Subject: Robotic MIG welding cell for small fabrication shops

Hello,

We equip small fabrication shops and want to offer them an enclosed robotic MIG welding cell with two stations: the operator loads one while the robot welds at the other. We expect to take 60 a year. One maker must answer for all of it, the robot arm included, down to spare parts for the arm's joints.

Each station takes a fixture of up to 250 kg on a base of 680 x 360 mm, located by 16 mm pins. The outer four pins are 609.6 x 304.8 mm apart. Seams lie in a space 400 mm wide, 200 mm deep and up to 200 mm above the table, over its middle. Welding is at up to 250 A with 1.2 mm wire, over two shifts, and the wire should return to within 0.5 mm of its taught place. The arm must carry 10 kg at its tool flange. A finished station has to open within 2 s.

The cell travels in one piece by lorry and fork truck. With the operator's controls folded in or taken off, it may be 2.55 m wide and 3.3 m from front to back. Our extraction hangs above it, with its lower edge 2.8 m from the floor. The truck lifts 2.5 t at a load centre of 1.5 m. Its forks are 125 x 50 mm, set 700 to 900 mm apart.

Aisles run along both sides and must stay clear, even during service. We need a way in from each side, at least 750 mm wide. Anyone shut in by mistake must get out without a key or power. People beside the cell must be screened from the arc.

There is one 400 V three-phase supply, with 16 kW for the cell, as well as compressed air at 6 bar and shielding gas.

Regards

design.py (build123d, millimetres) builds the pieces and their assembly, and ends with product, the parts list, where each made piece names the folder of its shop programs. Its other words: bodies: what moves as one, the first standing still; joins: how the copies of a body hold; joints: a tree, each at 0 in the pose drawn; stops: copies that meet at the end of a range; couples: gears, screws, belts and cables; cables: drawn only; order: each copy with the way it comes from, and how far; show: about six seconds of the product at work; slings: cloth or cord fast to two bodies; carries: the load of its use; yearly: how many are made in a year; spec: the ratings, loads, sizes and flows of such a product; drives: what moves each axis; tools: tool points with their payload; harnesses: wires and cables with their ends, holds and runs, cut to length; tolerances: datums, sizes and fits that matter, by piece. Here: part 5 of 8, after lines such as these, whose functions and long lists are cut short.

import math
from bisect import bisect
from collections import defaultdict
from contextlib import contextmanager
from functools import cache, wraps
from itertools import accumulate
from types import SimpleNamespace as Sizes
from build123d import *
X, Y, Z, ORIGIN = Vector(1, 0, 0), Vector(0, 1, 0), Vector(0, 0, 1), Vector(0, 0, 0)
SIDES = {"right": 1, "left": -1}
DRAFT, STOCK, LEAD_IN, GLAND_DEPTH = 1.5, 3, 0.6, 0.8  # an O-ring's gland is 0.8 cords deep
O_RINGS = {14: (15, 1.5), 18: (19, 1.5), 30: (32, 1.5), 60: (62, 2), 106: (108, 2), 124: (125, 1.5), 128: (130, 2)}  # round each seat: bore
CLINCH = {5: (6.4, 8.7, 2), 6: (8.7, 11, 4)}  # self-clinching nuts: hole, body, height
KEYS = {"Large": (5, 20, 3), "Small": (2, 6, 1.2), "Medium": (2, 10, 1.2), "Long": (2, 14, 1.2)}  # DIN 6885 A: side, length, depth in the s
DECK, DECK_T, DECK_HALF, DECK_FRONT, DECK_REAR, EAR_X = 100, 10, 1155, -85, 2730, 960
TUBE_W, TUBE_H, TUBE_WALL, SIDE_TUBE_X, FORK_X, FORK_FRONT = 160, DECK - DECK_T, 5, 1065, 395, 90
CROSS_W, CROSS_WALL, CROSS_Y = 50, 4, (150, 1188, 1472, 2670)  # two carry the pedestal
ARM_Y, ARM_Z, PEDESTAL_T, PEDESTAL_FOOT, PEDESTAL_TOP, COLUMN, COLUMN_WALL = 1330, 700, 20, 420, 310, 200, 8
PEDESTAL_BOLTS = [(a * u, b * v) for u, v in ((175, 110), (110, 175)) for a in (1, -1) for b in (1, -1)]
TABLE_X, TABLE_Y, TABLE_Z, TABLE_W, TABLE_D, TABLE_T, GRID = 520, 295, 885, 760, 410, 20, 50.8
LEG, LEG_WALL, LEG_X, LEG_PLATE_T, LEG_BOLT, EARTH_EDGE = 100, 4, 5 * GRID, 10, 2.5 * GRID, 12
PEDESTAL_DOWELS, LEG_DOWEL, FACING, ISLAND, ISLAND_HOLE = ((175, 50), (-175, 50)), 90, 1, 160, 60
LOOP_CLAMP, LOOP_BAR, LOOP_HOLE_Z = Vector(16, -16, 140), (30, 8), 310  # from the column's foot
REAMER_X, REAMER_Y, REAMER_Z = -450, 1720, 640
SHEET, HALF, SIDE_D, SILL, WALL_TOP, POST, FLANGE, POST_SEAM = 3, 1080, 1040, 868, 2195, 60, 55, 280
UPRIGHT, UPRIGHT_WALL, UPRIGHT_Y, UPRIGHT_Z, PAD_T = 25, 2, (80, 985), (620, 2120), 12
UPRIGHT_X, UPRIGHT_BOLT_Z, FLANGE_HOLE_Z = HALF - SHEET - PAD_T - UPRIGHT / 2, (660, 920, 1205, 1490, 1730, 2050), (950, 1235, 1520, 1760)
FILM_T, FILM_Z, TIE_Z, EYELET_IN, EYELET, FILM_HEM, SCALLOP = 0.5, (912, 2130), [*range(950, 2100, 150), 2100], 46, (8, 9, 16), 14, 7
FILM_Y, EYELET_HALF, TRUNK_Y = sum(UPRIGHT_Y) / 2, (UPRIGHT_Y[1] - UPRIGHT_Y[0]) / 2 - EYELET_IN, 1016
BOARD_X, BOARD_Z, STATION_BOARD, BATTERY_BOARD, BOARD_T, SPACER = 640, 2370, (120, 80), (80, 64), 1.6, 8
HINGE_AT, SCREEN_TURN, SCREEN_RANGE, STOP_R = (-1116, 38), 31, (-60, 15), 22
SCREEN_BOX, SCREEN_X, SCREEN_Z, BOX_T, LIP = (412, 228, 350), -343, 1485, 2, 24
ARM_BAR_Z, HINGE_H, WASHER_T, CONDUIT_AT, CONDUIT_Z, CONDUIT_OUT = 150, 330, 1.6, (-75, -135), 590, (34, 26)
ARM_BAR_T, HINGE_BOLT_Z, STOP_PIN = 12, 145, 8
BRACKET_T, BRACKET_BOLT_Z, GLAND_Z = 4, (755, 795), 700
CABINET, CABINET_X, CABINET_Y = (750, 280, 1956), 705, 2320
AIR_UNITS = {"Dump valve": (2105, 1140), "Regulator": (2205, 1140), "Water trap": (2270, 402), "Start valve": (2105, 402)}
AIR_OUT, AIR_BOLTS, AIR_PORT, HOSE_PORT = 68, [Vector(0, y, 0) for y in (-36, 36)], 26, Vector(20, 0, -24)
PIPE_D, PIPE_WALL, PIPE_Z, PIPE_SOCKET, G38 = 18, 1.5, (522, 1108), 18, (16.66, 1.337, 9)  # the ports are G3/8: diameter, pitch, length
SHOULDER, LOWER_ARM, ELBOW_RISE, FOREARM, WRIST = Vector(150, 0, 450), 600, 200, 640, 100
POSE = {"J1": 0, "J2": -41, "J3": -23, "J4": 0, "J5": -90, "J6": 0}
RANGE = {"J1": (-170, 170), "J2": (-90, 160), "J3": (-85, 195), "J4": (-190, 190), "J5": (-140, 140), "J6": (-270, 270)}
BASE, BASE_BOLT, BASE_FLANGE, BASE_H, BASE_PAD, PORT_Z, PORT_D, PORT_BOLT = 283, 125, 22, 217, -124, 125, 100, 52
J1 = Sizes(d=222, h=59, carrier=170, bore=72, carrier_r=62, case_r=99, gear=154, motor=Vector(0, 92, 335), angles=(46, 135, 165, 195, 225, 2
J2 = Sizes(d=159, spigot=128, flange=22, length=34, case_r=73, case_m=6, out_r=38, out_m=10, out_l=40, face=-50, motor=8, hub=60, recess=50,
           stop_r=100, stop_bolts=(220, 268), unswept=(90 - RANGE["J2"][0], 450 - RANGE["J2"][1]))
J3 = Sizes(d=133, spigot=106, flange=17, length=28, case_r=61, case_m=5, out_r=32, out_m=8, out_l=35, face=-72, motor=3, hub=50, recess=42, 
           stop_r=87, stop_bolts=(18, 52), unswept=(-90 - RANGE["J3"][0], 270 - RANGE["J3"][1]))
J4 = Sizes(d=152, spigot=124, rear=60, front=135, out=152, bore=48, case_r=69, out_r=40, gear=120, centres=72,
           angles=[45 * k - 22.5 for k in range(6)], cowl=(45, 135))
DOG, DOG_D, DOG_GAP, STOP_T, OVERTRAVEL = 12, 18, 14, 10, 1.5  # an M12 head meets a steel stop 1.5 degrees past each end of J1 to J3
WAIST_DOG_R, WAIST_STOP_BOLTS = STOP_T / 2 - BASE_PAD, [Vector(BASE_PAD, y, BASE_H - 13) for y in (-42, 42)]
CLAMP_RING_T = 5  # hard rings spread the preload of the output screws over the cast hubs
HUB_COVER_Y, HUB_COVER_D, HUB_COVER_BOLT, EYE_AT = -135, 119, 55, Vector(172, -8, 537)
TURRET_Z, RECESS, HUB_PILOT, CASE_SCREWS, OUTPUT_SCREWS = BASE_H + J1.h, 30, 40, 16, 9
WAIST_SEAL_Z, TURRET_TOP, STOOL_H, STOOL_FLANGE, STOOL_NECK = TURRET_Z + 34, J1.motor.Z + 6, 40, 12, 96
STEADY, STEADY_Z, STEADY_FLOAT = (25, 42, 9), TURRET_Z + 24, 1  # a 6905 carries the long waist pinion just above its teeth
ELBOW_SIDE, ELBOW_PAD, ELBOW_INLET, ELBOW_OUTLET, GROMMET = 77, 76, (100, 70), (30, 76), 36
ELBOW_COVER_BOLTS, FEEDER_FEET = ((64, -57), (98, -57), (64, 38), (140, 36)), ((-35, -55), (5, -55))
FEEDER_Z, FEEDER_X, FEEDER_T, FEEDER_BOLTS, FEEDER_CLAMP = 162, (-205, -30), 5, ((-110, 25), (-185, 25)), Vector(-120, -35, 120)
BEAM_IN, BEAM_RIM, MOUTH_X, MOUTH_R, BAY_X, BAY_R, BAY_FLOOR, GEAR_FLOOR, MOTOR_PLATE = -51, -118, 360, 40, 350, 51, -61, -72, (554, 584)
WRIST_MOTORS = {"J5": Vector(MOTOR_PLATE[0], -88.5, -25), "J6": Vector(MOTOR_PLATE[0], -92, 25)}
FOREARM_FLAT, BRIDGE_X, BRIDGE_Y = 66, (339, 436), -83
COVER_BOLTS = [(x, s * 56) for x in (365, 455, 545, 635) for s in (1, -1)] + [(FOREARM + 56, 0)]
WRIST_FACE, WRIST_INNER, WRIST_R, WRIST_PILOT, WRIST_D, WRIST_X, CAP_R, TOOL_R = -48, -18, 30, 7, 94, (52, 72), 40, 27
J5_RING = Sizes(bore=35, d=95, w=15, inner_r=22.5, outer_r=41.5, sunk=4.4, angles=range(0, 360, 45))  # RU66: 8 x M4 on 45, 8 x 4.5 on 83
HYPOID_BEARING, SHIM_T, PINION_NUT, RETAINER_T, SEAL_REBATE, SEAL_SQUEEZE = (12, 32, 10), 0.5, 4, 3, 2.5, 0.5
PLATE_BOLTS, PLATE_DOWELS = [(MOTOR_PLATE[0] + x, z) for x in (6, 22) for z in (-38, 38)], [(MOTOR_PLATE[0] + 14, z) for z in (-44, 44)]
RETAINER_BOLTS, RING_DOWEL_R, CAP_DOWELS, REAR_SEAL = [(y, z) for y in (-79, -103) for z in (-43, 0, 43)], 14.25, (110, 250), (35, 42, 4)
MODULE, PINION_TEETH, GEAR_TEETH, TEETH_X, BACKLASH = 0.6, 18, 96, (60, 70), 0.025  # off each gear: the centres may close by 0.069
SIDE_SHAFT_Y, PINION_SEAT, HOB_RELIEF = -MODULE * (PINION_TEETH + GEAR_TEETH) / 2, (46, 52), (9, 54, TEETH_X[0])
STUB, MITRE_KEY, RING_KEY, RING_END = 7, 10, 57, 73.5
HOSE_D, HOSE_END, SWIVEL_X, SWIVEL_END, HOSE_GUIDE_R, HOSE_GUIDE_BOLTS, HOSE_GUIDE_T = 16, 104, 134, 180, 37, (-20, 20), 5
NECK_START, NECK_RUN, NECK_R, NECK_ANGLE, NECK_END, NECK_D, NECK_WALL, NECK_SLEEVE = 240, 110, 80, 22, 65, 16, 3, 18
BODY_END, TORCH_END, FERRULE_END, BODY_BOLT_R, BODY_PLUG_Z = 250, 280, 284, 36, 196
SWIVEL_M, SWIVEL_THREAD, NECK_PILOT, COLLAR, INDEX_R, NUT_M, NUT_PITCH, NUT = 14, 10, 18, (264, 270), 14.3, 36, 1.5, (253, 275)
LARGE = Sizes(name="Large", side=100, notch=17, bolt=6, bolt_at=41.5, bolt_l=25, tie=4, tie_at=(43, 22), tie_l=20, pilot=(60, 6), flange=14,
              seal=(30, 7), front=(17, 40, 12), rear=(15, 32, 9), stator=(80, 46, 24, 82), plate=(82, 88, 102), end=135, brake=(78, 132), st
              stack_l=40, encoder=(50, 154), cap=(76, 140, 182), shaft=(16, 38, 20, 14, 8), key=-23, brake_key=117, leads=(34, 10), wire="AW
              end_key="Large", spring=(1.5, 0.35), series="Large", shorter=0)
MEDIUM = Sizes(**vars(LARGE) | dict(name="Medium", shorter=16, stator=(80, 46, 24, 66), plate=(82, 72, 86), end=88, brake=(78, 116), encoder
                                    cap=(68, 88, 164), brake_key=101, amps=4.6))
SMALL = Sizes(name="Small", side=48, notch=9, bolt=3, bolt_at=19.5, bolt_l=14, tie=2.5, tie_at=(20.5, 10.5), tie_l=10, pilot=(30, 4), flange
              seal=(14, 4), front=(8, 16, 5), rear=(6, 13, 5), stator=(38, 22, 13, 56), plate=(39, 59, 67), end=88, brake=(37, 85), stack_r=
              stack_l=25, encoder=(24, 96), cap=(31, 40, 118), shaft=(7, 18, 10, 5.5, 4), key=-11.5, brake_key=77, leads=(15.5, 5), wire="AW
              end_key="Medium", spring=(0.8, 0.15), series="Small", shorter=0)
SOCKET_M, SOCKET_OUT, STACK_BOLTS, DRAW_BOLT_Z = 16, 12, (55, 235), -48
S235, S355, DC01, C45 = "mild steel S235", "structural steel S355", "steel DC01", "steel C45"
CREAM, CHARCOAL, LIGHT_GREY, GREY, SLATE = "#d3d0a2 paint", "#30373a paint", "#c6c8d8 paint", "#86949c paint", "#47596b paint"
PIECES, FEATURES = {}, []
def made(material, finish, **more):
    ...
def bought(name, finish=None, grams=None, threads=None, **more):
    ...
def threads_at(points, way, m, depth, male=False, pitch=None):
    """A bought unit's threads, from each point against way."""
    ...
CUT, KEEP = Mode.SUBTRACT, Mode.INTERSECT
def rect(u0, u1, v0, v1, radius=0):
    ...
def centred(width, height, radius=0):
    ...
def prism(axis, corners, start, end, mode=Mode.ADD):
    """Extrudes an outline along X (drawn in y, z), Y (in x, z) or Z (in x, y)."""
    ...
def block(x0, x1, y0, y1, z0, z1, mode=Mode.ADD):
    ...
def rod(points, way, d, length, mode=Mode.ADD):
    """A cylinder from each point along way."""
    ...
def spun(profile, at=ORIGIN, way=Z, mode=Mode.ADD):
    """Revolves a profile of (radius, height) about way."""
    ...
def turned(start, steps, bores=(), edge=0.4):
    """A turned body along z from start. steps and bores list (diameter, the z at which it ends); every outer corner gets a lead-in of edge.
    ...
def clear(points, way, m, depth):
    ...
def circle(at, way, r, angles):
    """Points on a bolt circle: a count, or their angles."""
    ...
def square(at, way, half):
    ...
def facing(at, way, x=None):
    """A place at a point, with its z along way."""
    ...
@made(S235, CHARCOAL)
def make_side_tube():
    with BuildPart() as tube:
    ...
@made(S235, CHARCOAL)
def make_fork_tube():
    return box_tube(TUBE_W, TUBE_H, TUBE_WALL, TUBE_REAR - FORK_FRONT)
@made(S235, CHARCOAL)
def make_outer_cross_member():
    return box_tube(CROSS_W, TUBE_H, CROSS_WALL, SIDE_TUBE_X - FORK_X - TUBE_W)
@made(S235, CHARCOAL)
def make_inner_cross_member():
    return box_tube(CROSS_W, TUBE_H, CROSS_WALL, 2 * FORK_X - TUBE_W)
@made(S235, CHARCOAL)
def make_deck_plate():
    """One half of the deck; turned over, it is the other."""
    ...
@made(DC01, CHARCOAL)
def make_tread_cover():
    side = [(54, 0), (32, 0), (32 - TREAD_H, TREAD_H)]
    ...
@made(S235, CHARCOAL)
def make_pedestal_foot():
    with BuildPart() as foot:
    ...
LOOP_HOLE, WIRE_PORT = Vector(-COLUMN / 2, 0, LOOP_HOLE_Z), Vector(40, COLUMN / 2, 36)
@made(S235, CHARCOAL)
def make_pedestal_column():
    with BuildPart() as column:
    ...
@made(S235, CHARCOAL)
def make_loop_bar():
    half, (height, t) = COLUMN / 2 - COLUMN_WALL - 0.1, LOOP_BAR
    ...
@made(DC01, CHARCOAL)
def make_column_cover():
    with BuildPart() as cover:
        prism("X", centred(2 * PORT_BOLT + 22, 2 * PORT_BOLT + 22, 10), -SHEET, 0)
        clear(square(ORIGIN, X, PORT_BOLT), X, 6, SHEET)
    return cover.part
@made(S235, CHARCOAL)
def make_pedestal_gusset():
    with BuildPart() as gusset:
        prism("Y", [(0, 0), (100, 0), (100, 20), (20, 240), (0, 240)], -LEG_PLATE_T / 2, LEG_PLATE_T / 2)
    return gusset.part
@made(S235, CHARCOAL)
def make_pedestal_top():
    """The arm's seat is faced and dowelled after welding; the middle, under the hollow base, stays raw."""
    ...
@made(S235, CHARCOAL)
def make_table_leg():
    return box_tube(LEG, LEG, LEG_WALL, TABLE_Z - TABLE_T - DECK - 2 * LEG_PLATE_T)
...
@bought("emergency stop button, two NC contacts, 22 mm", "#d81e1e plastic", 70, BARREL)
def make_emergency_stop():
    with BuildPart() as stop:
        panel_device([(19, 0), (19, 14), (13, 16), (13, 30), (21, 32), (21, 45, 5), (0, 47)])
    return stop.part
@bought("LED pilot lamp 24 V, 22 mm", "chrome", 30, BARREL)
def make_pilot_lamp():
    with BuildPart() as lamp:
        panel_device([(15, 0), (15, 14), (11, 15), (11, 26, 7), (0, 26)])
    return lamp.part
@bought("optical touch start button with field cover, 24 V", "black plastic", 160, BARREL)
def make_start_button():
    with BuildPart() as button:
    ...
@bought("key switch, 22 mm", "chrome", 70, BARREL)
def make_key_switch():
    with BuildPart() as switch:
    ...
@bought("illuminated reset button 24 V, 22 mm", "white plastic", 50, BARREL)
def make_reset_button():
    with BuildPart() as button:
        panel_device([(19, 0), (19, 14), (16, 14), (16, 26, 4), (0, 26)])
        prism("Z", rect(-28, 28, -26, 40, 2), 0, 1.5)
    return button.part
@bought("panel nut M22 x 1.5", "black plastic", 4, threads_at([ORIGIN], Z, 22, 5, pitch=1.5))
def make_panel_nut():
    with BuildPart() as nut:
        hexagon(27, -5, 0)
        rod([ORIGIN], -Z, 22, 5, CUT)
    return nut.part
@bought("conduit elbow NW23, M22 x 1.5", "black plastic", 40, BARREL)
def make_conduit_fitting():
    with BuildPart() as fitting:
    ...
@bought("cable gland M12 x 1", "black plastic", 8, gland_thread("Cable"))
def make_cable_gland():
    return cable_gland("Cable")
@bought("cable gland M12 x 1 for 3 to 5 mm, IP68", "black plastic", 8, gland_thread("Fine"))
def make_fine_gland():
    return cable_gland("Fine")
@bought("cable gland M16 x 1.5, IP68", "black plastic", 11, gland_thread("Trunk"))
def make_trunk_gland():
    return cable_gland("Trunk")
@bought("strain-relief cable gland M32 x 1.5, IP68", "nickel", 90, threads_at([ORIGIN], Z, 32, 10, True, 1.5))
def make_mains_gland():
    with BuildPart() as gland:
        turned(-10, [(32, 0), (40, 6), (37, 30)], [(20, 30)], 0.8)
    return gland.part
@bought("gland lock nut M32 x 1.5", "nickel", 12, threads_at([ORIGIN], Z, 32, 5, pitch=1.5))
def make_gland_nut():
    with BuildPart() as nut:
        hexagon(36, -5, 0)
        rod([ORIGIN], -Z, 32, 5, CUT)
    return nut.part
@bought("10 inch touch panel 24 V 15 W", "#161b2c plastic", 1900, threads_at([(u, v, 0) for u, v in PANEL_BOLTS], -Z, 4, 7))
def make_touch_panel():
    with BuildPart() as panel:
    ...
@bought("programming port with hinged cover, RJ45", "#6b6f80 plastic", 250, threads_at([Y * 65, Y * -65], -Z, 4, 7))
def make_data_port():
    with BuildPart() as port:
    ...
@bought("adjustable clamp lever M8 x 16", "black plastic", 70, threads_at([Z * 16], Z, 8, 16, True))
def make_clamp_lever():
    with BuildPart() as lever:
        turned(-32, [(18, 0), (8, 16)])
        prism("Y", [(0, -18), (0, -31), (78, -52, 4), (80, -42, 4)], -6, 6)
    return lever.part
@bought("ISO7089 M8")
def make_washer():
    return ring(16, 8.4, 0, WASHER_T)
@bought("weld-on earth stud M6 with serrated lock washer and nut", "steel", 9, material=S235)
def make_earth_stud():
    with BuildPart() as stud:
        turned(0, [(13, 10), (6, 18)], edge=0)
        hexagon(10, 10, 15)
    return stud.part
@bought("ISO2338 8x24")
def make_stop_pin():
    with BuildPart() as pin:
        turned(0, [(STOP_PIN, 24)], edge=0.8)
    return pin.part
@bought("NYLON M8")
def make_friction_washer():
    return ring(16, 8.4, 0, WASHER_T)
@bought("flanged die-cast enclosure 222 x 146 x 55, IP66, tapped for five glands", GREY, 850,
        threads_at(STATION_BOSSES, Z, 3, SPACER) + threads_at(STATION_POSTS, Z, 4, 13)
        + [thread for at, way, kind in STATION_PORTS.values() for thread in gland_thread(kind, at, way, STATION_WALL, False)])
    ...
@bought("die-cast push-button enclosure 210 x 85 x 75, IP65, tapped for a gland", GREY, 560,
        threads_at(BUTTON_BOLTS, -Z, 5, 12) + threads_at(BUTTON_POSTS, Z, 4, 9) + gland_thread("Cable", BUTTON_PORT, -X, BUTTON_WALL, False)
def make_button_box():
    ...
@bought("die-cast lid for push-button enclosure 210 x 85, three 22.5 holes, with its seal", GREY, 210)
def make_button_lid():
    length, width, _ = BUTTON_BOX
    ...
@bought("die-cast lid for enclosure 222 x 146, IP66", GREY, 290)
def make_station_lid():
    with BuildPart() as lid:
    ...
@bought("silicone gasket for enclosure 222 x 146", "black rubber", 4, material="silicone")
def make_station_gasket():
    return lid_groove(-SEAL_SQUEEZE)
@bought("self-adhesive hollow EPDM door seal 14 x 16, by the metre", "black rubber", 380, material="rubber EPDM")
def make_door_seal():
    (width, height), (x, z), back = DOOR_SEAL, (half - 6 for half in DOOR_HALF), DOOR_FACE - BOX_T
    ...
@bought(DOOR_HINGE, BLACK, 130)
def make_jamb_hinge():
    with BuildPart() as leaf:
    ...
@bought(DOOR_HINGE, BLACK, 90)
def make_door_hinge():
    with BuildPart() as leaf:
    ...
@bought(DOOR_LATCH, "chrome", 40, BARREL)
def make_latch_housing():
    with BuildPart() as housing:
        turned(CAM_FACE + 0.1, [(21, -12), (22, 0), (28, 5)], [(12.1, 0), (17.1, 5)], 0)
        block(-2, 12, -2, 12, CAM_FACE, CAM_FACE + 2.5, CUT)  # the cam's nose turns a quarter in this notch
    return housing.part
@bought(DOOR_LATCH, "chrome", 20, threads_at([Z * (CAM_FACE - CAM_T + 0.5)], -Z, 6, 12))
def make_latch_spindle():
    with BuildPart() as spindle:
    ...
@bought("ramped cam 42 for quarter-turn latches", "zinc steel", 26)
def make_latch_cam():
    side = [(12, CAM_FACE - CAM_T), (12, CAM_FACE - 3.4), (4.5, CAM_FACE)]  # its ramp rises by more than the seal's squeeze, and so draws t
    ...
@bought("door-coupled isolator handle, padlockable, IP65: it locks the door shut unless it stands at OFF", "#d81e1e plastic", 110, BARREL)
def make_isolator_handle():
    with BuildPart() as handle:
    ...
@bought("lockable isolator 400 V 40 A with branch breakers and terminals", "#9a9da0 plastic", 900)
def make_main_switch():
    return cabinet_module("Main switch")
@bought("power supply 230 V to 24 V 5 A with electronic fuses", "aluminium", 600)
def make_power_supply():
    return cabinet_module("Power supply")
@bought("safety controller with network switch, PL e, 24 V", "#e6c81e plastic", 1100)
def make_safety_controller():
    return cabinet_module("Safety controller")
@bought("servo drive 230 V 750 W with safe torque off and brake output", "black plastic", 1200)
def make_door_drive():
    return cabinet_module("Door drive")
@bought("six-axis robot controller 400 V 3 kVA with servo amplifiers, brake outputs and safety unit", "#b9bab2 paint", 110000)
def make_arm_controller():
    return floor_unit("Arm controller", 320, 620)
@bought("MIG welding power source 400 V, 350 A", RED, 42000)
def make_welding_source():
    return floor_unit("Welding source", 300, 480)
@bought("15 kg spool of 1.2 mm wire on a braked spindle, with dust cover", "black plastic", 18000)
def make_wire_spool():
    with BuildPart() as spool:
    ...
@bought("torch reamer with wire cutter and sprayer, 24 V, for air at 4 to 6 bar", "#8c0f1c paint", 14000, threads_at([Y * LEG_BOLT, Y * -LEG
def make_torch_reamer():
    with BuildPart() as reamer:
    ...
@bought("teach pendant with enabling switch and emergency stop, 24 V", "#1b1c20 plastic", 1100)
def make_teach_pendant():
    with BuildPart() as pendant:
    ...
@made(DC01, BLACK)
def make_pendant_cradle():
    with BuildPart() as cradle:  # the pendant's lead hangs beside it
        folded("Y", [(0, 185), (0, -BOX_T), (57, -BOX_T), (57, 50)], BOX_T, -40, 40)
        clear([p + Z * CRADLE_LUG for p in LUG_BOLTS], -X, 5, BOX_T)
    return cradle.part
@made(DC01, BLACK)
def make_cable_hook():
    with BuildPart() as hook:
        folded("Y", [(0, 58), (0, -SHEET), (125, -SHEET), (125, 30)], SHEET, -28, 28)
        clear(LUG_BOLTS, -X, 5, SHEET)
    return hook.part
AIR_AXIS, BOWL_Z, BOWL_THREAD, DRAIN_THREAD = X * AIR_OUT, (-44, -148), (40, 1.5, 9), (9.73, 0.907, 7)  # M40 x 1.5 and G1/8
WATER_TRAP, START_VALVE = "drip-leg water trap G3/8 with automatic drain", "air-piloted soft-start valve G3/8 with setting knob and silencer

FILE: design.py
def air_thread(at, way, male=False, size=G38):
    d, pitch, length = size
    return threads_at([at], way, d, length, male, pitch)


def air_socket(at, way, size=G38):
    rod([at], -way, size[0], size[2] + 1, CUT)


def air_bracket():
    """The foot and stand-off that come with each unit."""
    prism("X", centred(88, 24, 5), 0, 6)
    prism("X", centred(26, 24, 3), 0, AIR_OUT)
    clear(AIR_BOLTS, -X, 5, 6)


def air_valve():
    """A valve on a base with a hose port underneath, and its ribbed silencer."""
    air_bracket()
    prism("Y", rect(6, AIR_OUT, HOSE_PORT.Z, 16, 3), -14, 14)
    prism("Z", rect(AIR_OUT - 19, AIR_OUT + 19, -20, 20, 4), -18, 34)
    rod([AIR_AXIS], Y, 22, AIR_PORT)
    spun([(0, -18), (9, -18), (9, -26), *((r, -26 - 12 * k - z) for k in range(4) for r, z in ((15, 0), (15, 9), (13, 9), (13, 12))), (0, -74)], AIR_AXIS)


@bought("lockable shut-off and dump valve G3/8 with silencer", GREY, 450)
def make_dump_valve():
    with BuildPart() as valve:
        air_valve()
        rod([AIR_AXIS + Z * 34], Z, 34, 12)
        prism("Y", rect(AIR_OUT - 20, AIR_OUT + 20, 44, 64, 5), -4, 4)
        rod([AIR_AXIS + Vector(10, -4, 55)], Y, 7, 8, CUT)  # for a padlock
    return valve.part


@bought(START_VALVE, GREY, 480)
def make_start_valve():
    with BuildPart() as valve:
        air_valve()
        prism("Z", rect(AIR_OUT - 15, AIR_OUT + 15, -17, 17, 3), 34, 56)
        prism("Z", rect(AIR_OUT - 19, AIR_OUT + 19, -20, 20, 4), 56, 112)
        rod([AIR_AXIS + Vector(0, -20, 80)], -Y, 22, 6)
    return valve.part


@bought(START_VALVE, "black plastic", 60)
def make_valve_knob():
    with BuildPart() as knob:
        spun([(0, 112), (14, 112), (14, 120), (16, 120), (16, 154, 3), (0, 154)], AIR_AXIS)
        rod(circle(AIR_AXIS + Z * 122, Z, 17, 10), Z, 5, 40, CUT)
    return knob.part


BOWL_MOUTH, BOWL_FOOT = (AIR_AXIS + Z * z for z in BOWL_Z)


@bought("filter regulator head G3/8 with gauge and 5 micron element, 10 bar", "#e8e6dc paint", 380,
        air_thread(AIR_AXIS + Y * AIR_PORT, Y) + air_thread(BOWL_MOUTH, -Z, size=BOWL_THREAD))
def make_regulator():
    with BuildPart() as head:
        air_bracket()
        prism("Z", rect(AIR_OUT - 24, AIR_OUT + 24, -AIR_PORT, AIR_PORT, 7), -30, 24)
        spun([(0, BOWL_Z[0]), (25, BOWL_Z[0]), (25, -32), (20, -30), (22, 24), (17, 50), (14, 52), (17, 54), (17, 80, 4), (0, 80)], AIR_AXIS)
        rod(circle(AIR_AXIS + Z * 56, Z, 18, 10), Z, 5, 30, CUT)
        spun([(0, 20), (17, 20), (17, 34), (15, 34), (15, 32), (0, 32)], AIR_AXIS, X)
        air_socket(AIR_AXIS + Y * AIR_PORT, Y)
        air_socket(BOWL_MOUTH, -Z, BOWL_THREAD)
    return head.part


def bowl(top, bottom):
    """A filter bowl in its guard, with six sight slots."""
    spun([(0, top), (24, top), (24, top - 12), (22, top - 14), (22, bottom, 14), (0, bottom)], AIR_AXIS)
    rod(circle(AIR_AXIS + Z * (bottom + 16), Z, 24, 6), Z, 8, top - bottom - 34, CUT)


@bought("guarded filter bowl M40 x 1.5", "#118a8c plastic", 90, air_thread(BOWL_MOUTH, -Z, True, BOWL_THREAD) + air_thread(BOWL_FOOT, -Z, size=DRAIN_THREAD))
def make_filter_bowl():
    with BuildPart() as part:
        bowl(*BOWL_Z)
        rod([BOWL_MOUTH], Z, BOWL_THREAD[0], BOWL_THREAD[2])
        rod([BOWL_FOOT + Z * 8], Z, 30, BOWL_Z[0] - BOWL_Z[1] + 2, CUT)
        air_socket(BOWL_FOOT, -Z, DRAIN_THREAD)
    return part.part

@bought("automatic bowl drain G1/8", "black plastic", 15, air_thread(BOWL_FOOT, -Z, True, DRAIN_THREAD))
def make_bowl_drain():
    with BuildPart() as drain:
        spun([(0, 0), (10, 0), (10, -16), (6, -18), (6, -30), (0, -30)], BOWL_FOOT)
        rod([BOWL_FOOT], Z, DRAIN_THREAD[0], DRAIN_THREAD[2])
    return drain.part


TRAP_TOP, ELBOW_REACH = 52, AIR_UNITS["Water trap"][0] - AIR_UNITS["Regulator"][0] - AIR_PORT


@bought(WATER_TRAP, "#118a8c paint", 320, air_thread(AIR_AXIS + Z * TRAP_TOP, Z))
def make_water_trap():
    with BuildPart() as trap:
        bowl(16, -36)
        air_bracket()
        spun([(0, 16), (22, 16), (16, 24), (16, TRAP_TOP), (0, TRAP_TOP)], AIR_AXIS)
        rod([AIR_AXIS], -Y, 22, AIR_PORT)
        rod([AIR_AXIS], -Z, 14, 46)
        air_socket(AIR_AXIS + Z * TRAP_TOP, Z)
    return trap.part


@bought("ball valve G3/8 male, with wing handle and 18 mm compression end", "#e8e6dc paint", 260, air_thread(ORIGIN, Z, True))
def make_ball_valve():
    floor = PIPE_Z[0] - AIR_UNITS["Water trap"][1] - TRAP_TOP
    with BuildPart() as valve:
        spun([(0, -G38[2]), (G38[0] / 2, -G38[2]), (G38[0] / 2, 10), (21, 12, 4), (21, 48, 4), (13, 52), (13, floor + PIPE_SOCKET), (0, floor + PIPE_SOCKET)])
        for across, start, end in ((32, 0, 12), (32, 48, 58), (30, floor - 2, floor + 14)):
            hexagon(across, start, end)
        rod([Z * 30], -Y, 14, 28)
        prism("Y", rect(-6, 6, 6, 54, 5), -36, -27)
        rod([Z * floor], Z, PIPE_D, PIPE_SOCKET, CUT)
        rod([Z * floor], -Z, 10, floor + G38[2], CUT)
    return valve.part


@bought("swivel compression elbow G3/8 x 18", "nickel", 130, air_thread(Y * -ELBOW_REACH, Y, True))
def make_pipe_elbow():
    floor = PIPE_Z[1] - AIR_UNITS["Regulator"][1]
    with BuildPart() as elbow:
        spun([(0, 14), (13, 14, 6), (13, floor - PIPE_SOCKET), (0, floor - PIPE_SOCKET)])
        hexagon(30, floor - 14, floor + 2)
        rod([ORIGIN], -Y, 22, ELBOW_REACH)
        rod([ORIGIN], -Y, G38[0], ELBOW_REACH + G38[2])
        rod([Z * floor], -Z, PIPE_D, PIPE_SOCKET, CUT)
        rod([Z * 6], -Z, 12, 6 - floor, CUT)
        rod([ORIGIN], -Y, 10, ELBOW_REACH + G38[2], CUT)
    return elbow.part


@made("brass C260", "brass")
def make_air_pipe():
    return ring(PIPE_D, PIPE_D - 2 * PIPE_WALL, *PIPE_Z)


def tie_bridge(half_width, half_length=14):
    block(-half_length, half_length, -half_width, half_width, 0, 2)
    block(-6, 6, -4, 4, 2, 6)
    block(-3, 3, -4, 4, 2, 4.5, CUT)


@bought("self-adhesive cable tie mount 28 x 28", "black plastic", 3)
def make_tie_mount():
    with BuildPart() as mount:  # only for the work lights' thin leads, inside the hood
        tie_bridge(14)
    return mount.part


@bought("weld-on steel cable tie cleat 40 x 28", "steel", 20, material=S235)
def make_tie_cleat():
    with BuildPart() as cleat:
        tie_bridge(14, 20)
    return cleat.part


@bought("snap-in cable tie block for a 6 mm profile slot", "black plastic", 3, material="PA6")
def make_tie_block():
    with BuildPart() as mount:
        tie_bridge(10)
        for side in (1, -1):
            prism("X", [(side * y, z) for y, z in ((2.3, 0), (3.1, 0), (3.1, -4), (3.55, -4), (2.7, -7), (2.3, -7))], -10, 10)
    return mount.part


CAP_HEADS = {2.5: (4.5, 2), 3: (5.5, 2.5), 4: (7, 3), 5: (8.5, 4), 6: (10, 5), 8: (13, 6), 10: (16, 8), 12: (DOG_D, 10), 16: (24, 14)}  # ISO 4762: head, key
BUTTON_HEADS = {4: (7.6, 2.2, 2.5), 5: (9.5, 2.75, 3), 6: (10.5, 3.3, 4), 8: (14, 4.4, 5)}  # ISO 7380: head, height, key


@cache
def cap_screw(m, length):
    head, key = CAP_HEADS[m]
    with BuildPart() as screw:
        spun([(0, -length), (m / 2, -length), (m / 2, 0), (head / 2, 0), (head / 2, m), (0, m)])
        hexagon(key, 0.45 * m, m, CUT)
    return screw.part


@cache
def button_screw(m, length):
    head, height, key = BUTTON_HEADS[m]
    with BuildPart() as screw:
        spun([(0, -length), (m / 2, -length), (m / 2, 0), (head / 2, 0), (head * 0.46, height * 0.4), (key * 0.62, height), (0, height)])
        hexagon(key, 0.4 * height, height, CUT)
    return screw.part


@cache
def clinch_nut(m):
    shank, body, height = CLINCH[m]
    with BuildPart() as nut:
        turned(-0.9, [(shank, 0), (body, height)], [(m, height)], 0)
    return nut.part


@cache
def o_ring(bore, cord):
    with BuildPart() as seal:
        Torus((bore + cord) / 2, cord / 2)
    return seal.part


@bought("TAPPING 2.9x9.5")
def make_tapping_screw():
    with BuildPart() as screw:
        spun([(0, -9.5), (1.45, -8.5), (1.45, 0), (2.8, 0), (2.8, 2.2, 1), (0, 2.2)])
    return screw.part


# ---------------------------------------------------------------- Where each copy sits, what holds it, and the order of assembly

PLACES, BODIES, JOINS, ORDER = defaultdict(list), defaultdict(list, frame=[]), [], [[]]
JOINTS, COUPLES, DRIVES, STOPS, SLINGS, CORDS, LAST_STEPS = [], [], [], [], [], [], []
STEP_OF = {}  # for a copy that is put alone: its list of steps, and its own step

class Frame:
    """A body's frame of reference. What is put in it is entered in the places, the bodies, the joins and the order."""

    def __init__(self, body, place=Location()):
        self.body, self.place = body, place

    def sub(self, place=Location(), body=None):
        return Frame(body or self.body, self.place * place)

    def point(self, *at):
        return (self.place * Pos(Vector(*at))).position

    def way(self, way):
        return self.point(way) - self.point(ORIGIN)

    def copy(self, piece, place=Location(), **joins):
        PLACES[piece].append(self.place * place)
        name = f"{piece}-{len(PLACES[piece])}"
        BODIES[self.body].append(name)
        JOINS.extend([name, other, how] for how, others in joins.items() for other in ([others] if isinstance(others, str) else others))
        return name

    def step(self, names, way, travel, path=None):
        move = {"path": [self.way(leg) for leg in path]} if path else {"from": self.way(way), "travel": travel}
        ORDER[-1].append({"put": names, **(move if ORDER[-1] else {})})

    def put(self, piece, place=Location(), way=Z, travel=60, **joins):
        name = self.copy(piece, place, **joins)
        self.step([name], way, travel)
        STEP_OF[name] = ORDER[-1], ORDER[-1][-1]
        return name

    def screws(self, m, length, points, way, head="Cap", travel=0, path=None):
        """Screws that go in side by side; or, in a tight place, along a path or one by one from travel away."""
        piece = f"{head} screw M{m}x{length}"
        PIECES[piece] = {"bought": f"{'ISO4762' if head == 'Cap' else 'ISO7380'} M{m}x{length}"}
        names = [self.copy(piece, facing(p, way)) for p in points]
        for batch in [[name] for name in names] if travel else [names]:
            self.step(batch, way, travel or length + 2, path)
        return names

    def bearing(self, piece, place, turning, way, travel, shaft=(), housing=()):
        """Both rings of a bearing: the outer bonded into this body, the inner pressed on the turning one."""
        rings = [self.sub(body=turning).copy(f"{piece} inner", place, press=shaft), self.copy(f"{piece} outer", place, glue=housing)]
        self.step(rings, way, travel)
        return rings

    def clinch_nuts(self, m, sheet, points, way, out=()):
        """Nuts pressed into a sheet's face that looks along way; out leads round its flanges."""
        PIECES[f"Clinch nut M{m}"] = {"bought": f"CLINCH M{m}"}
        names = [self.copy(f"Clinch nut M{m}", facing(p, way), press=sheet) for p in points]
        ORDER[-1].append({"put": names, "path": [self.way(leg) for leg in (way * 10, *out)]})

    def o_ring(self, d, at, way, travel=15):
        bore, cord = O_RINGS[d]
        PIECES[f"O ring {bore}x{cord}"] = {"bought": f"ORING {bore}x{cord}"}
        self.put(f"O ring {bore}x{cord}", facing(at - way * (GLAND_DEPTH * cord / 2), way), way, travel)

    def grease_plugs(self, ports):
        for at, way, _ in ports:
            self.put("Grease plug", facing(at - way, way), way, 25)

    def dowels(self, piece, points, way, sunk, holder, travel=25):
        """Dowels pressed so deep into the holder's face."""
        self.step([self.copy(piece, facing(Vector(p) - way * sunk, way), press=holder) for p in points], way, travel)

    def key(self, size, shaft, d, z):
        self.put(f"{size} key", Pos(d / 2 - KEYS[size][2], 0, z), X, 6, press=shaft)

    def device(self, piece, at, way, wall, x=None):
        """A 22 mm panel device and its nut."""
        name = self.put(piece, facing(at, way, x), way, 35)
        self.put("Panel nut", facing(Vector(at) - way * wall, way), -way, 30)
        return name

    @contextmanager
    def group(self, name, way=Z, travel=100, path=None, **more):
        """What is put inside is built on the bench, and then fitted as one."""
        ORDER.append([])
        yield
        steps = ORDER.pop()
        first = not ORDER[-1]
        move = {"path": [self.way(leg) for leg in path]} if path else {"from": self.way(way), "travel": travel}
        ORDER[-1] += [{"group": name, "steps": steps}, {"put": [f"@{name}"], **({} if first else move | more)}]

    def hinge(self, name, moves, at=ORIGIN, axis=Z, **more):
        JOINTS.append({"name": name, "type": "hinge", "on": self.body, "moves": moves, "at": self.point(at), "axis": self.way(axis), **more})


@contextmanager
def after_wiring():
    """The steps inside wait until the harnesses are laid."""
    first = len(ORDER[0])
    yield
    LAST_STEPS.extend(ORDER[0][first:])
    del ORDER[0][first:]


def geared(follows, drive, ratio, *between, unit=True):
    COUPLES.append({"follows": follows, "drive": drive, "ratio": ratio, "between": between, **({"unit": True} if unit else {})})


CELL = Frame("frame")
PILLAR = CELL.sub(Pos(0, ARM_Y, DECK + PEDESTAL_T))
FOOT = CELL.sub(Pos(0, ARM_Y, ARM_Z) * Rot(0, 0, -90))
TURRET = FOOT.sub(Rot(0, 0, POSE["J1"]), "turret")
LOWER = TURRET.sub(Pos(SHOULDER) * Rot(0, POSE["J2"] - 90, 0), "lower arm")
ELBOW = LOWER.sub(Pos(LOWER_ARM, 0, 0) * Rot(0, 90 - POSE["J3"], 0), "elbow")
FORE = ELBOW.sub(Pos(0, 0, ELBOW_RISE) * Rot(POSE["J4"], 0, 0), "forearm")
HAND = FORE.sub(Pos(FOREARM, 0, 0) * Rot(0, -POSE["J5"], 0), "wrist")
TORCH = HAND.sub(Rot(POSE["J6"], 0, 0), "torch")
NOZZLE = TORCH.sub(Pos(NECK_START + NECK_RUN, 0, -NECK_R) * Rot(0, NECK_ANGLE, 0) * facing((NECK_END, 0, NECK_R), X))
SWING = CELL.sub(Pos(*HINGE_AT, SCREEN_Z) * Rot(0, 0, SCREEN_TURN), "screen")
SCREEN = SWING.sub(Pos(SCREEN_X, -ARM_BAR_T / 2 - SHEET, 0))
PANEL_BOX = CELL.sub(Pos(CABINET_X, CABINET_Y, 0))
ALONG_X, FLIP = facing(ORIGIN, X), {1: Location(), -1: Rot(0, 180, 0)}
HANDED, BULKHEAD = {1: Location(), -1: Rot(0, 0, 180)}, facing((-PORT_BOX[0], 0, BULKHEAD_Z), -X, -Y)
SERVOS, STUDS, STATIONS = {}, {}, {name: Sizes() for name in SIDES}


def deck_at(x):
    return f"Deck plate-{1 if x > 0 else 2}"


def fit_skid():
    forks = [CELL.copy("Fork tube", facing((side * FORK_X, FORK_FRONT, TUBE_H / 2), Y)) for side in (1, -1)]
    tubes = [CELL.copy("Side tube", Pos(side * SIDE_TUBE_X, 0, TUBE_H * (side < 0)) * FLIP[side]) for side in (1, -1)]
    CELL.step(forks[:1], Z, 100)
    inner = [CELL.copy("Inner cross member", facing((TUBE_W / 2 - FORK_X, y, TUBE_H / 2), X), weld=forks) for y in CROSS_Y]
    CELL.step(inner, Z, 100)
    CELL.step(forks[1:], -X, 100)
    for side, fork, tube in zip((1, -1), forks, tubes):
        CELL.step([CELL.copy("Outer cross member", facing((side * (FORK_X + TUBE_W / 2), y, TUBE_H / 2), X * side), weld=[fork, tube]) for y in CROSS_Y], Z, 100)
        CELL.step([tube], X * side, 100)
    for side, fork, tube in zip((1, -1), forks, tubes):
        CELL.put("Deck plate", Pos(0, 0, DECK - DECK_T / 2) * FLIP[side], weld=[fork, tube, *inner])  # MIG stitch welds


def fit_leg(piece, x, y, top, dowelled=True):
    leg = CELL.sub(Pos(x, y, 0))
    if dowelled:
        leg.dowels("Large dowel", [(0, LEG_DOWEL, DECK)], Z, DECK_T, deck_at(x))
    with leg.group(f"{piece.lower()} {len(PLACES[piece]) + 1}"):
        foot = leg.put("Leg plate", Pos(0, 0, DECK))
        tube = leg.put(piece, Pos(0, 0, DECK + LEG_PLATE_T), weld=foot)
        head = leg.put("Leg plate", Pos(0, 0, top - LEG_PLATE_T), weld=tube)
        if dowelled:
            leg.dowels("Large dowel", [(0, LEG_DOWEL, top)], Z, LEG_PLATE_T, head)
    bolts = [Vector(0, b * LEG_BOLT, DECK + LEG_PLATE_T) for b in (1, -1)]
    leg.step([leg.copy("Washer", Pos(p)) for p in bolts], Z, 10)
    leg.screws(8, 20, [p + Z * WASHER_T for p in bolts], Z)
    return [(x, y + b * LEG_BOLT, top - LEG_PLATE_T) for b in (1, -1)]


def fit_pedestal_and_tables():
    stand = CELL.sub(Pos(0, ARM_Y, DECK))
    for x, y in PEDESTAL_DOWELS:
        stand.dowels("Large dowel", [(x, y, 0)], Z, DECK_T, deck_at(x))
    with stand.group("pedestal"):
        column = PILLAR.put("Pedestal column")
        PILLAR.put("Loop bar", Pos(LOOP_CLAMP.X + CLAMP_RISE, 0, LOOP_CLAMP.Z), -Z, 200, weld=column)
        foot = stand.put("Pedestal foot", way=-Z, weld=column)
        stand.step([stand.copy("Pedestal gusset", Rot(0, 0, a) * Pos(COLUMN / 2, 0, PEDESTAL_T), weld=[foot, column]) for a in range(0, 360, 90)], Z, 600)
        stand.put("Pedestal top", Pos(0, 0, ARM_Z - DECK), weld=column)
        way_out = [X * -20, Vector(0, -LOOP_CLAMP.Y, LOOP_HOLE_Z - LOOP_CLAMP.Z), X * -COLUMN]
        ORDER[-1].append({"put": [PILLAR.copy("Loop clamp", facing(LOOP_CLAMP + X * CLAMP_RISE, -X, Z))], "path": way_out})
    stand.screws(10, 30, [(x, y, PEDESTAL_T) for x, y in PEDESTAL_BOLTS], Z)
    for name, side in SIDES.items():
        bolts = [p for a in (1, -1) for p in fit_leg("Table leg", side * TABLE_X + a * LEG_X, TABLE_Y, TABLE_Z - TABLE_T)]
        STATIONS[name].table = CELL.put("Table plate", Pos(side * TABLE_X, TABLE_Y, TABLE_Z))
        CELL.screws(8, 25, bolts, -Z)
        STATIONS[name].earth, = CELL.screws(10, 16, [(side * TABLE_X, TABLE_Y + TABLE_D / 2 - EARTH_EDGE, TABLE_Z - TABLE_T)], -Z)
    bolts = fit_leg("Reamer post", REAMER_X, REAMER_Y, REAMER_Z, dowelled=False)
    CELL.put("Torch reamer", Pos(REAMER_X, REAMER_Y, REAMER_Z))
    CELL.screws(8, 20, bolts, -Z)


def fit_servo(axis, link, place, s, pinion=None, stool=0):
    """Builds one servo on the bench, and screws it to its link. Gives the pinion: its own, or the one in the link that its shaft slides into."""
    case, size, reach, back = link.sub(place), s.series, s.cap[2] + 40, Pos(0, 0, -s.shorter)
    rotor = case.sub(body=f"{axis} rotor")
    case.o_ring(s.pilot[0], ORIGIN, Z)
    with case.group(f"{axis} servo", Z, 90):
        housing = case.put(f"{s.name} servo housing")
        stator = case.put(f"{s.name} stator", way=-Z, travel=reach, glue=housing)
        plate = case.put(f"{size} bearing plate", back, travel=reach, press=housing)  # into the warmed housing
        case.put(f"{size} lead bush", back * Pos(0, -s.leads[0], 0), glue=plate)
        case.put(f"{size} wave washer", Pos(0, 0, s.plate[1] + s.rear[2]), -Z, reach)
        with case.group(f"{axis} rotor set", -Z, reach):
            shaft = rotor.put(f"{s.name} servo shaft")
            magnets = rotor.put(f"{s.name} rotor", travel=reach, glue=shaft)
            front = case.bearing(f"{size} front bearing", Pos(0, 0, s.spigot - s.front[2]), rotor.body, -Z, 60, shaft)
            rear = case.bearing(f"{size} rear bearing", Pos(0, 0, s.plate[1]), rotor.body, Z, 80, shaft)
            JOINS.append([rear[1], plate, "press"])  # by its O-rings alone: the front bearing locates, this one floats
            rotor.key(size, shaft, s.shaft[3], s.brake_key)
        flange = case.put(f"{size} servo flange", way=-Z, glue=front[1])
        case.screws(s.tie, s.tie_l, tie_points(s, s.tie + 0.5), -Z)
        case.put(f"{size} shaft seal", way=-Z, press=flange)
        brake, encoder = case.copy(f"{size} brake", back), case.copy(f"{size} encoder", back)
        case.step([brake, rotor.copy(f"{size} brake disc", back, glue=shaft)], Z, 60)
        case.step([encoder, rotor.copy(f"{size} encoder hub", back, glue=shaft)], Z, 30)
        earthed, plain = circle(Z * (s.brake[1] + 2), Z, s.stack_r, STACK_BOLTS)
        tag = case.put(f"{size} earth tag", Pos(earthed), travel=30)
        stack = case.screws(s.tie, s.stack_l, [earthed + Z * TAG_T, plain], Z)
        mouth = case.sub(socket_place(s).location)
        with case.group(f"{axis} cap", Z, 60):
            case.put(f"{s.name} encoder cap")
            socket = mouth.put("Servo socket", travel=10)
            inside = mouth.sub(Pos(0, 0, -s.tie - (s is SMALL)))
            shell, nut = inside.copy("Shell tag"), inside.copy("Socket nut", Pos(0, 0, -TAG_T))
            for name in (shell, nut):
                case.step([name], -socket_place(s).z_dir, 8, [Y * (s.cap[1] / 2 - 10), Z * -60] if s is LARGE else None)
        case.screws(s.tie, s.tie_l, tie_points(s, s.end + 2 * s.tie), Z)
        rotor.key(s.end_key, shaft, s.shaft[0], s.key)
        if stool:
            with case.group(f"{axis} pinion set", -Z, 60):  # the outer ring slides in the turret, so that the servo lifts out with it
                pinion = rotor.put(f"{axis} pinion")
                case.bearing(f"{axis} pinion bearing", Pos(0, 0, STEADY_Z - J1.motor.Z - stool), rotor.body, Z, 80, pinion)
        pinion = pinion or rotor.put(f"{axis} pinion", way=-Z, glue=shaft if s is SMALL else ())
        if s is not SMALL:
            rotor.screws(6, 20, [Z * DRAW_BOLT_Z], -Z)
    case.screws(s.bolt, s.bolt_l + stool, square(Z * s.flange, Z, s.bolt_at), Z)
    case.hinge(rotor.body, rotor.body)
    SERVOS[axis] = Sizes(motor=[stator, magnets], brake=brake, encoder=encoder, socket=socket, tag=tag, shell=shell, nut=nut, case=case, size=s,
                         open_until=stack[0])
    return pinion


def fit_cycloid(axis, link, at, j, along_arm):
    """Screws a cycloidal reducer's case to the link that carries the servo. Gives its output."""
    face = link.sub(facing(at + Y * j.face, -Y))
    output = LOWER.copy(f"{axis} output", facing((along_arm, j.face, 0), -Y))
    face.o_ring(j.spigot, ORIGIN, Z)
    face.step([face.copy(f"{axis} case"), output], Z, 40)
    face.screws(j.case_m, j.flange + 13, circle(Z * j.flange, Z, j.case_r, CASE_SCREWS), Z)
    link.put(f"{axis} stop", Pos(at + Y * j.face), -Y)
    link.screws(10, 30, stop_bolts(at + Y * (j.face - STOP_T), j), -Y)
    return output


def arm_axis(axis, on, moves, way):
    low, high = RANGE[axis]
    moves.sub(body=on.body).hinge(axis, moves.body, ORIGIN, way, range=[low - POSE[axis], high - POSE[axis]])


def fit_base_and_turret():
    FOOT.dowels("Large dowel", BASE_DOWELS, Z, 10, "Pedestal top-1")
    FOOT.put("Arm base")
    FOOT.put("Waist stop", way=-X)
    FOOT.screws(10, 25, [p - X * STOP_T for p in WAIST_STOP_BOLTS], -X)
    FOOT.screws(16, 40, square(Z * BASE_FLANGE, Z, BASE_BOLT), Z)
    top = Pos(0, 0, BASE_H)
    carrier, gear = FOOT.copy("J1 carrier", top), FOOT.sub(body="J1 centre gear").copy("J1 centre gear", top)
    case = TURRET.copy("J1 case", top)
    FOOT.step([carrier, case], Z, 20)
    FOOT.screws(10, 60, circle(Z * (BASE_H + 40), Z, J1.carrier_r, 6), Z)
    FOOT.step([gear], Z, 40)
    FOOT.put("Waist cable tube", top, press=carrier)
    with TURRET.group("turret", Z, 80):
        turret = TURRET.put("Turret")
        TURRET.put("Waist seal", Pos(0, 0, WAIST_SEAL_Z), -Z, press=turret)
        TURRET.bearing("J1 gear bearing", Pos(0, 0, TURRET_Z + 18), "J1 centre gear", -Z, 40, gear, turret)
        TURRET.grease_plugs(TURRET_PORTS)
        TURRET.screws(DOG, 20, [(WAIST_DOG_R, 0, TURRET_Z)], -Z)
        TURRET.put("Eye bolt", Pos(EYE_AT))
    TURRET.screws(8, 35, circle(Z * (TURRET_Z + 18), Z, J1.case_r, J1.angles), Z)  # on a film of liquid gasket, which is not drawn
    arm_axis("J1", FOOT, TURRET, Z)
    TURRET.hinge("J1 centre gear", "J1 centre gear", Z * TURRET_Z)
    geared("J1 centre gear", "J1", 24.5, gear, case)
    TURRET.o_ring(LARGE.pilot[0], J1.motor, Z)
    TURRET.put("Motor stool", Pos(J1.motor))
    geared("J1 rotor", "J1 centre gear", -5.1, fit_servo("J1", TURRET, facing(J1.motor + Z * STOOL_H, Z, -Y), LARGE, stool=STOOL_H), gear)
    TURRET.step([TURRET.copy("Stay spacer", Pos(x, y, STAY_Z - STAY_RISE)) for x, y in STAY_FEET], Z, 20)
    TURRET.put("Cable stay", Pos(0, 0, STAY_Z))
    TURRET.screws(8, 40, [(x, y, STAY_Z + STAY_T) for x, y in STAY_FEET], Z)
    TURRET.put("Conduit post")
    TURRET.screws(6, 16, [p + Z * STAY_T for p in ARCH_BOLTS], Z)


def clamp_hub(axis, j, along_arm):
    """Screws the lower arm to a reducer's output. At 45 and 29 kN a screw, friction holds 2300 N m at J2 and 1250 at J3."""
    floor = Vector(along_arm, j.face - j.length - j.floor, 0)
    LOWER.put(f"{axis} clamp ring", Pos(floor), -Y)
    LOWER.screws(j.out_m, j.out_l, circle(floor - Y * CLAMP_RING_T, Y, j.out_r, OUTPUT_SCREWS), -Y)


def fit_lower_arm_and_elbow():
    arm_axis("J2", TURRET, LOWER, Y)
    output = fit_cycloid("J2", TURRET, SHOULDER, J2, 0)
    geared("J2 rotor", "J2", 159, fit_servo("J2", TURRET, facing(SHOULDER + Y * J2.motor, Y, -X), LARGE), output)
    with LOWER.group("lower arm", -Y, 60):
        LOWER.put("Lower arm")
        LOWER.screws(DOG, 20, ARM_DOGS, Y)
    clamp_hub("J2", J2, 0)
    LOWER.put("Hub cover", Pos(0, HUB_COVER_Y, 0), -Y, 20)
    LOWER.screws(4, 10, circle(Y * (HUB_COVER_Y - BOX_T), Y, HUB_COVER_BOLT, 3), -Y, "Button")
    arm_axis("J3", LOWER, ELBOW, -Y)
    with ELBOW.group("elbow", Y, 30):
        elbow = ELBOW.put("Elbow")
        ELBOW.grease_plugs(ELBOW_PORTS)
        ELBOW.put("Step plate", way=X)
        ELBOW.screws(4, 10, [p + X * BRACKET_T for p in STEP_BOLTS], X)
        ELBOW.bearing("J4 gear bearing", facing((69, 0, ELBOW_RISE), X), "J4 input gear", X, 80, "J4 input gear-1", elbow)
        output = fit_cycloid("J3", ELBOW, ORIGIN, J3, LOWER_ARM)
        geared("J3 rotor", "J3", 126, fit_servo("J3", ELBOW, facing(Y * J3.motor, Y, Z), MEDIUM), output)
    clamp_hub("J3", J3, LOWER_ARM)


def fit_mitre(frame, shaft):
    frame.key("Small", shaft, STUB, MITRE_KEY)
    return frame.put("Mitre gear", way=-Z, glue=shaft)


def fit_wrist():
    """The wrist housing with the side shaft, the spindle and its cap. Gives the side shaft's mitre gear."""
    housing = HAND.put("Wrist housing")
    side = HAND.sub(facing(Y * SIDE_SHAFT_Y, X) * Rot(0, 0, 180 / PINION_TEETH), "side shaft")
    with side.group("side shaft", Z, 80):
        shaft = side.put("Side shaft")
        for bearing, z in (("Pinion bearing", PINION_SEAT[0]), ("Wrist bearing", 14)):
            side.sub(body="wrist").bearing(bearing, Pos(0, 0, z), side.body, -Z, z + 10, shaft, housing)
        mitre = fit_mitre(side, shaft)
    nose, spin = HAND.sub(ALONG_X), TORCH.sub(ALONG_X)
    HAND.grease_plugs(WRIST_PORTS)
    HAND.dowels("Small dowel", circle(Y * (WRIST_FACE - WRIST_PILOT), Y, RING_DOWEL_R, 4), -Y, 6, housing)
    nose.dowels("Dowel", circle(Z * WRIST_X[1], Z, CAP_R, CAP_DOWELS), Z, 8, housing)
    nose.put("Rear spindle seal", press=housing)
    with nose.group("spindle", Z, 30):
        cap = nose.put("Wrist cap")
        inner, _ = nose.bearing("J6 bearing", Pos(0, 0, WRIST_X[1]), spin.body, -Z, 15, housing=cap)
        nose.put("Spindle seal", press=cap)
        spindle = spin.put("Tool spindle", press=inner)
        gear = spin.put("Spindle gear", way=-Z, press=spindle)  # pressed on cold: it holds 75 N m, against J6's peak of 20
        spin.put("Dowel", Pos(TOOL_R, 0, WRIST - 6), press=spindle)
    nose.screws(4, 25, circle(Z * 87, Z, CAP_R, 4), Z)
    arm_axis("J6", HAND, TORCH, X)
    side.sub(body="wrist").hinge("side shaft", side.body)
    geared("side shaft", "J6", -GEAR_TEETH / PINION_TEETH, shaft, gear, unit=False)
    return mitre


def fit_wrist_motors():
    """The motor plate with both pinions, its seal and both servos. Gives the pinions."""
    (rear, front), width, pinions = MOTOR_PLATE, HYPOID_BEARING[2], {}
    plate = FORE.put("Motor plate")
    for axis, at in WRIST_MOTORS.items():
        bore = FORE.sub(facing(at, -X))
        stem = bore.sub(body=f"{axis} rotor")
        with bore.group(f"{axis} pinion set", -Z, 40):  # back to back: C0 3.8 kN each, against J5's peak thrust of 2.5 kN
            pinions[axis] = stem.put(f"{axis} pinion")
            stem.put("Pinion shim", Pos(0, 0, rear - front - SHIM_T))
            for k in range(2):
                bore.bearing("Hypoid bearing", Pos(0, 0, rear - front + k * width), stem.body, Z, 40, pinions[axis], plate)
            stem.put("Pinion nut", Pos(0, 0, rear - front + 2 * width))
    FORE.put("Gear case seal", Pos(front - SEAL_REBATE, 0, 0), X)
    FORE.put("Bearing retainer", Pos(front, 0, 0), X)
    FORE.screws(4, 10, [(front + RETAINER_T, y, z) for y, z in RETAINER_BOLTS], X, "Button")
    for axis, at in WRIST_MOTORS.items():
        fit_servo(axis, FORE, facing(at, -X), SMALL, pinions[axis])
    return pinions


def fit_forearm():
    arm_axis("J4", ELBOW, FORE, X)
    arm_axis("J5", FORE, HAND, -Y)
    roll, barrel = FORE.sub(ALONG_X), ELBOW.sub(facing(Z * ELBOW_RISE, X))
    barrel.o_ring(J4.spigot, Z * J4.front, Z)
    with FORE.group("forearm", X, 110):
        FORE.dowels("Dowel", [(x, BEAM_IN, z) for x, z in PLATE_DOWELS], Y, 16, FORE.put("Forearm"))
        FORE.grease_plugs(FOREARM_PORTS)
        ORDER[-1].append({"put": [FORE.copy("Cable bridge")], "path": [FORE.way(X * 25), FORE.way(Y * -60)]})
        FORE.screws(6, 10, [(BRIDGE_X[1], BAY_FLOOR - BOX_T, 0)], -Y, "Button")
        race, hub = FORE.sub(facing((FOREARM, WRIST_FACE, 0), -Y)), HAND.sub(facing(Y * WRIST_FACE, -Y))
        race.step([hub.copy("J5 bearing inner"), race.copy("J5 bearing outer")], -Z, 20)
        race.screws(4, 18, circle(Z * J5_RING.sunk, Z, J5_RING.outer_r, J5_RING.angles), -Z)
        cross = HAND.sub(facing(Y * SIDE_SHAFT_Y, -Y), "cross shaft")
        bore = cross.sub(body="wrist")
        with HAND.group("wrist", Y, 70):
            side_mitre = fit_wrist()
            with cross.group("cross shaft", Z, 30):
                shaft = cross.put("Cross shaft")
                bore.bearing("Wrist bearing", Pos(0, 0, 14), cross.body, -Z, 20, shaft, "Wrist housing-1")
                mitre = fit_mitre(cross, shaft)
        HAND.screws(4, 30, circle(Y * (WRIST_INNER - 7), Y, J5_RING.inner_r, J5_RING.angles[1:]), Y)
        bend_ring = hub.put("J5 ring gear", Pos(0, 0, J5_RING.w))
        hub.screws(4, 16, circle(Z * (J5_RING.w + 9), Z, J5_RING.inner_r, J5_RING.angles), Z)
        bore.bearing("Wrist bearing", Pos(0, 0, 40), cross.body, Z, 50, housing=bend_ring)
        with FORE.group("wrist motors", -Y, 70):
            pinions = fit_wrist_motors()
        FORE.screws(5, 14, [(x, BEAM_IN - 5, z) for x, z in PLATE_BOLTS], Y)
        cross.key("Long", shaft, 8, RING_KEY)
        twist_ring = cross.put("J6 ring gear")
        cross.put("End washer", Pos(0, 0, RING_END), travel=20)
        cross.screws(4, 8, [Z * (RING_END + 0.8)], Z, "Button")
        output = roll.copy("J4 output")
        with roll.group("roll reducer", -Z, 20):
            roll.step([barrel.copy("J4 case"), output], Z, 20)
            roll.put("Roll cable tube", travel=110, press=output)
        roll.screws(6, 40, circle(Z * 127, Z, J4.out_r, 6), -Z)
        gear = barrel.sub(body="J4 input gear").put("J4 input gear", way=-Z, travel=90)
    barrel.screws(6, 85, circle(Z * J4.rear, Z, J4.case_r, J4.angles), -Z)
    bore.hinge("cross shaft", cross.body)
    barrel.hinge("J4 input gear", "J4 input gear")
    geared("cross shaft", "side shaft", -1, mitre, side_mitre)
    geared("J6 rotor", "cross shaft", 9, pinions["J6"], twist_ring)  # it also turns 9 times for each turn of J5
    geared("J5 rotor", "J5", 80, pinions["J5"], bend_ring)
    geared("J4 input gear", "J4", -16, gear, output)
    geared("J4 rotor", "J4 input gear", 5, fit_servo("J4", ELBOW, facing((J4.rear, 0, ELBOW_RISE - J4.centres), -X), SMALL), gear)


def fit_torch_and_feeder():
    spin, nose = TORCH.sub(ALONG_X), HAND.sub(ALONG_X)
    swivel = nose.sub(body="swivel")
    nose.put("Hose guide", way=-Z)
    nose.screws(4, 16, circle(Z * (WRIST_X[0] - HOSE_GUIDE_T), Z, HOSE_GUIDE_R, HOSE_GUIDE_BOLTS), -Z)
    mount = spin.put("Torch mount")
    spin.screws(4, 20, circle(Z * 113.5, Z, TOOL_R, 4), Z, travel=45)
    spin.dowels("Dowel", circle(Z * 135, Z, BODY_BOLT_R, [20]), Z, 10, mount)
    with spin.group("torch body", Z, 110):
        body = spin.put("Torch body")
        insulator = spin.put("Torch insulator", travel=130, glue=body)  # both joints in epoxy, clocked in a jig
        with spin.group("current path", Z, 220):
            conductor = spin.put("Torch conductor", glue=insulator)
            spin.dowels("Small dowel", [(INDEX_R, 0, COLLAR[0])], Z, 7, conductor)
            spin.o_ring(SWIVEL_M, Z * SWIVEL_END, -Z)
            spin.step([swivel.copy("Swivel stem"), spin.copy("Swivel sleeve")], -Z, 20)
            swivel.o_ring(SWIVEL_M, Z * (SWIVEL_X - GLAND_DEPTH * O_RINGS[SWIVEL_M][1]), -Z)
            swivel.put("Hose fitting", way=-Z, travel=20)  # with its hose, which goes ahead of it through wrist and forearm
        for at, way in BODY_PLUGS:
            spin.put("Blanking plug", facing(at, way), way, 10, press=body)
    spin.screws(4, 16, circle(Z * 142, Z, BODY_BOLT_R, range(0, 360, 90)), Z, travel=20)
    nose.hinge("swivel", swivel.body, Z * SWIVEL_END, range=RANGE["J4"])
    COUPLES.append({"follows": "swivel", "drive": "J4", "ratio": -1, "cable": True})  # the hose holds the stem while the forearm rolls round both
    spin.o_ring(NECK_PILOT, Z * COLLAR[0], Z)
    with TORCH.group("torch neck", X, 250):
        neck = TORCH.put("Torch neck", Pos(NECK_START, 0, 0))
        spin.put("Neck ferrule", way=-Z, solder=neck)  # both ends are silver brazed with a flame
        NOZZLE.put("Gas diffuser", solder=neck)
        NOZZLE.put("Contact tip")
        ORDER[-1] += [{"put": [TORCH.copy(piece, Pos(NECK_START, 0, 0))], "in_place": "threaded"} for piece in ("Neck liner", "Neck sleeve")]
    with spin.group("neck nut", path=[Z * 82, *[Vector(0, -math.sin(math.radians(a)), math.cos(math.radians(a))) * run
                                               for a, run in ((NECK_ANGLE / 2, 15), (NECK_ANGLE, 180))]]):
        spin.put("Nut jacket", glue=spin.put("Neck nut"))
    with NOZZLE.group("gas nozzle", Z, 110):  # unscrews by hand for a new tip
        NOZZLE.put("Gas nozzle", crimp=NOZZLE.put("Nozzle insulator", press=NOZZLE.put("Nozzle insert")))
    ELBOW.put("Small grommet", facing((J4.rear - 4, *ELBOW_OUTLET), -X), -X, 150, press="Elbow-1")
    ELBOW.put("Feeder bracket", way=-X, travel=120)
    ELBOW.screws(6, 16, [(x, y, ELBOW_PAD + FEEDER_T) for x, y in FEEDER_FEET], Z)
    ELBOW.put("Roll cowl", Pos(J4.rear, 0, ELBOW_RISE), -X, 20)
    ELBOW.screws(4, 16, circle((J4.rear - 8, 0, ELBOW_RISE), X, J4.case_r, J4.cowl), -X)
    ELBOW.put("Wire feeder")
    ELBOW.screws(8, 16, [(x, y, FEEDER_Z - FEEDER_T) for x, y in FEEDER_BOLTS], -Z, travel=70)


def fit_connector_box():
    """The arm's harness is let down through the waist and drawn out of the hand hole before these go on."""
    port = FOOT.sub(Pos(BASE_PAD - SHEET, 0, PORT_Z))
    with port.group("port plate", -X, 20):
        port.put("Port plate")
        port.put("Screen gland", facing(ORIGIN, -X), -X, 15)
        port.put("Screen gland nut", facing(X * SHEET, -X), X, 15)
    from_above = [Y * 450, Z * 1900]  # beside the arm
    with port.group("connector box", path=[X * -140, *from_above]):
        box = port.put("Connector box")
        bulkhead = port.sub(BULKHEAD)
        bulkhead.put("Base socket", travel=20)
        bulkhead.screws(4, 8, [(u, v, -PORT_BOX[2]) for u, v, _ in BULKHEAD_BOLTS], -Z, "Button")
        port.put("Sleeve grommet", facing((-PORT_BOX[0], 0, SLEEVE_Z), -X), -X, 20, press=box)
        board = port.sub(facing((-PORT_BOX[0] / 2, PORT_BOX[1] / 2 - PORT_BOX[2] - SPACER, 0), -Y))
        ORDER[-1].append({"put": [board.copy("Battery board")], "path": [board.way(Z * 10), board.way(X * 130)]})
        board.step([board.copy("Tapping screw", Pos(u, v, BOARD_T)) for u, v in board_holes(BATTERY_BOARD)], Z, 12)
    port.screws(5, 20, square(X * -8, X, PORT_BOLT), -X, path=[X * -220, *from_above])
    port.put("Connector lid", travel=10)
    port.step([port.copy("Tapping screw", Pos(Vector(p) + Z * BOX_T)) for p in LID_BOLTS], Z, 12)


def close_arm():
    PILLAR.put("Column cover", Pos(LOOP_HOLE), -X, 250)
    PILLAR.screws(6, 10, square(LOOP_HOLE - X * SHEET, X, PORT_BOLT), -X, "Button", 250)
    FORE.put("Forearm cover", Pos(0, BEAM_RIM, 0), -Y, 20)  # over the greased gears, on a film of liquid gasket, which is not drawn
    FORE.screws(4, 10, [(x, BEAM_RIM - SHEET, z) for x, z in COVER_BOLTS], -Y, "Button")
    ELBOW.put("Elbow cover", Pos(0, ELBOW_SIDE, 0), Y, 20)
    ELBOW.screws(4, 10, [(x, ELBOW_SIDE + SHEET, z) for x, z in ELBOW_COVER_BOLTS], Y, "Button")


def fit_film(side, posts):
    """Screws both uprights to their pads, and laces the film between them."""
    plane, uprights = CELL.sub(Pos(side * UPRIGHT_X, FILM_Y, 0)), []
    for post in posts:
        uprights.append(post.put("Film upright", way=-X))
        post.screws(6, 12, [(UPRIGHT / 2 - UPRIGHT_WALL, 0, z) for z in UPRIGHT_BOLT_Z], -X, "Button", path=[X * -40])
    with plane.group(f"film {len(PLACES['Arc film']) + 1}", X * -side, 60):
        film = plane.put("Arc film")
        eyelets = [plane.copy("Eyelet", facing(p, X), stake=film) for p in EYELETS]
        plane.step(eyelets, X, 15)
    ties = [plane.copy("Film tie", Pos(p) * HANDED[1 if p.Y > 0 else -1] * Pos(0, EYELET_IN, 0), tie=[uprights[p.Y > 0], eyelet])
            for p, eyelet in zip(EYELETS, eyelets)]
    ORDER[-1].append({"put": ties, "in_place": "tied"})
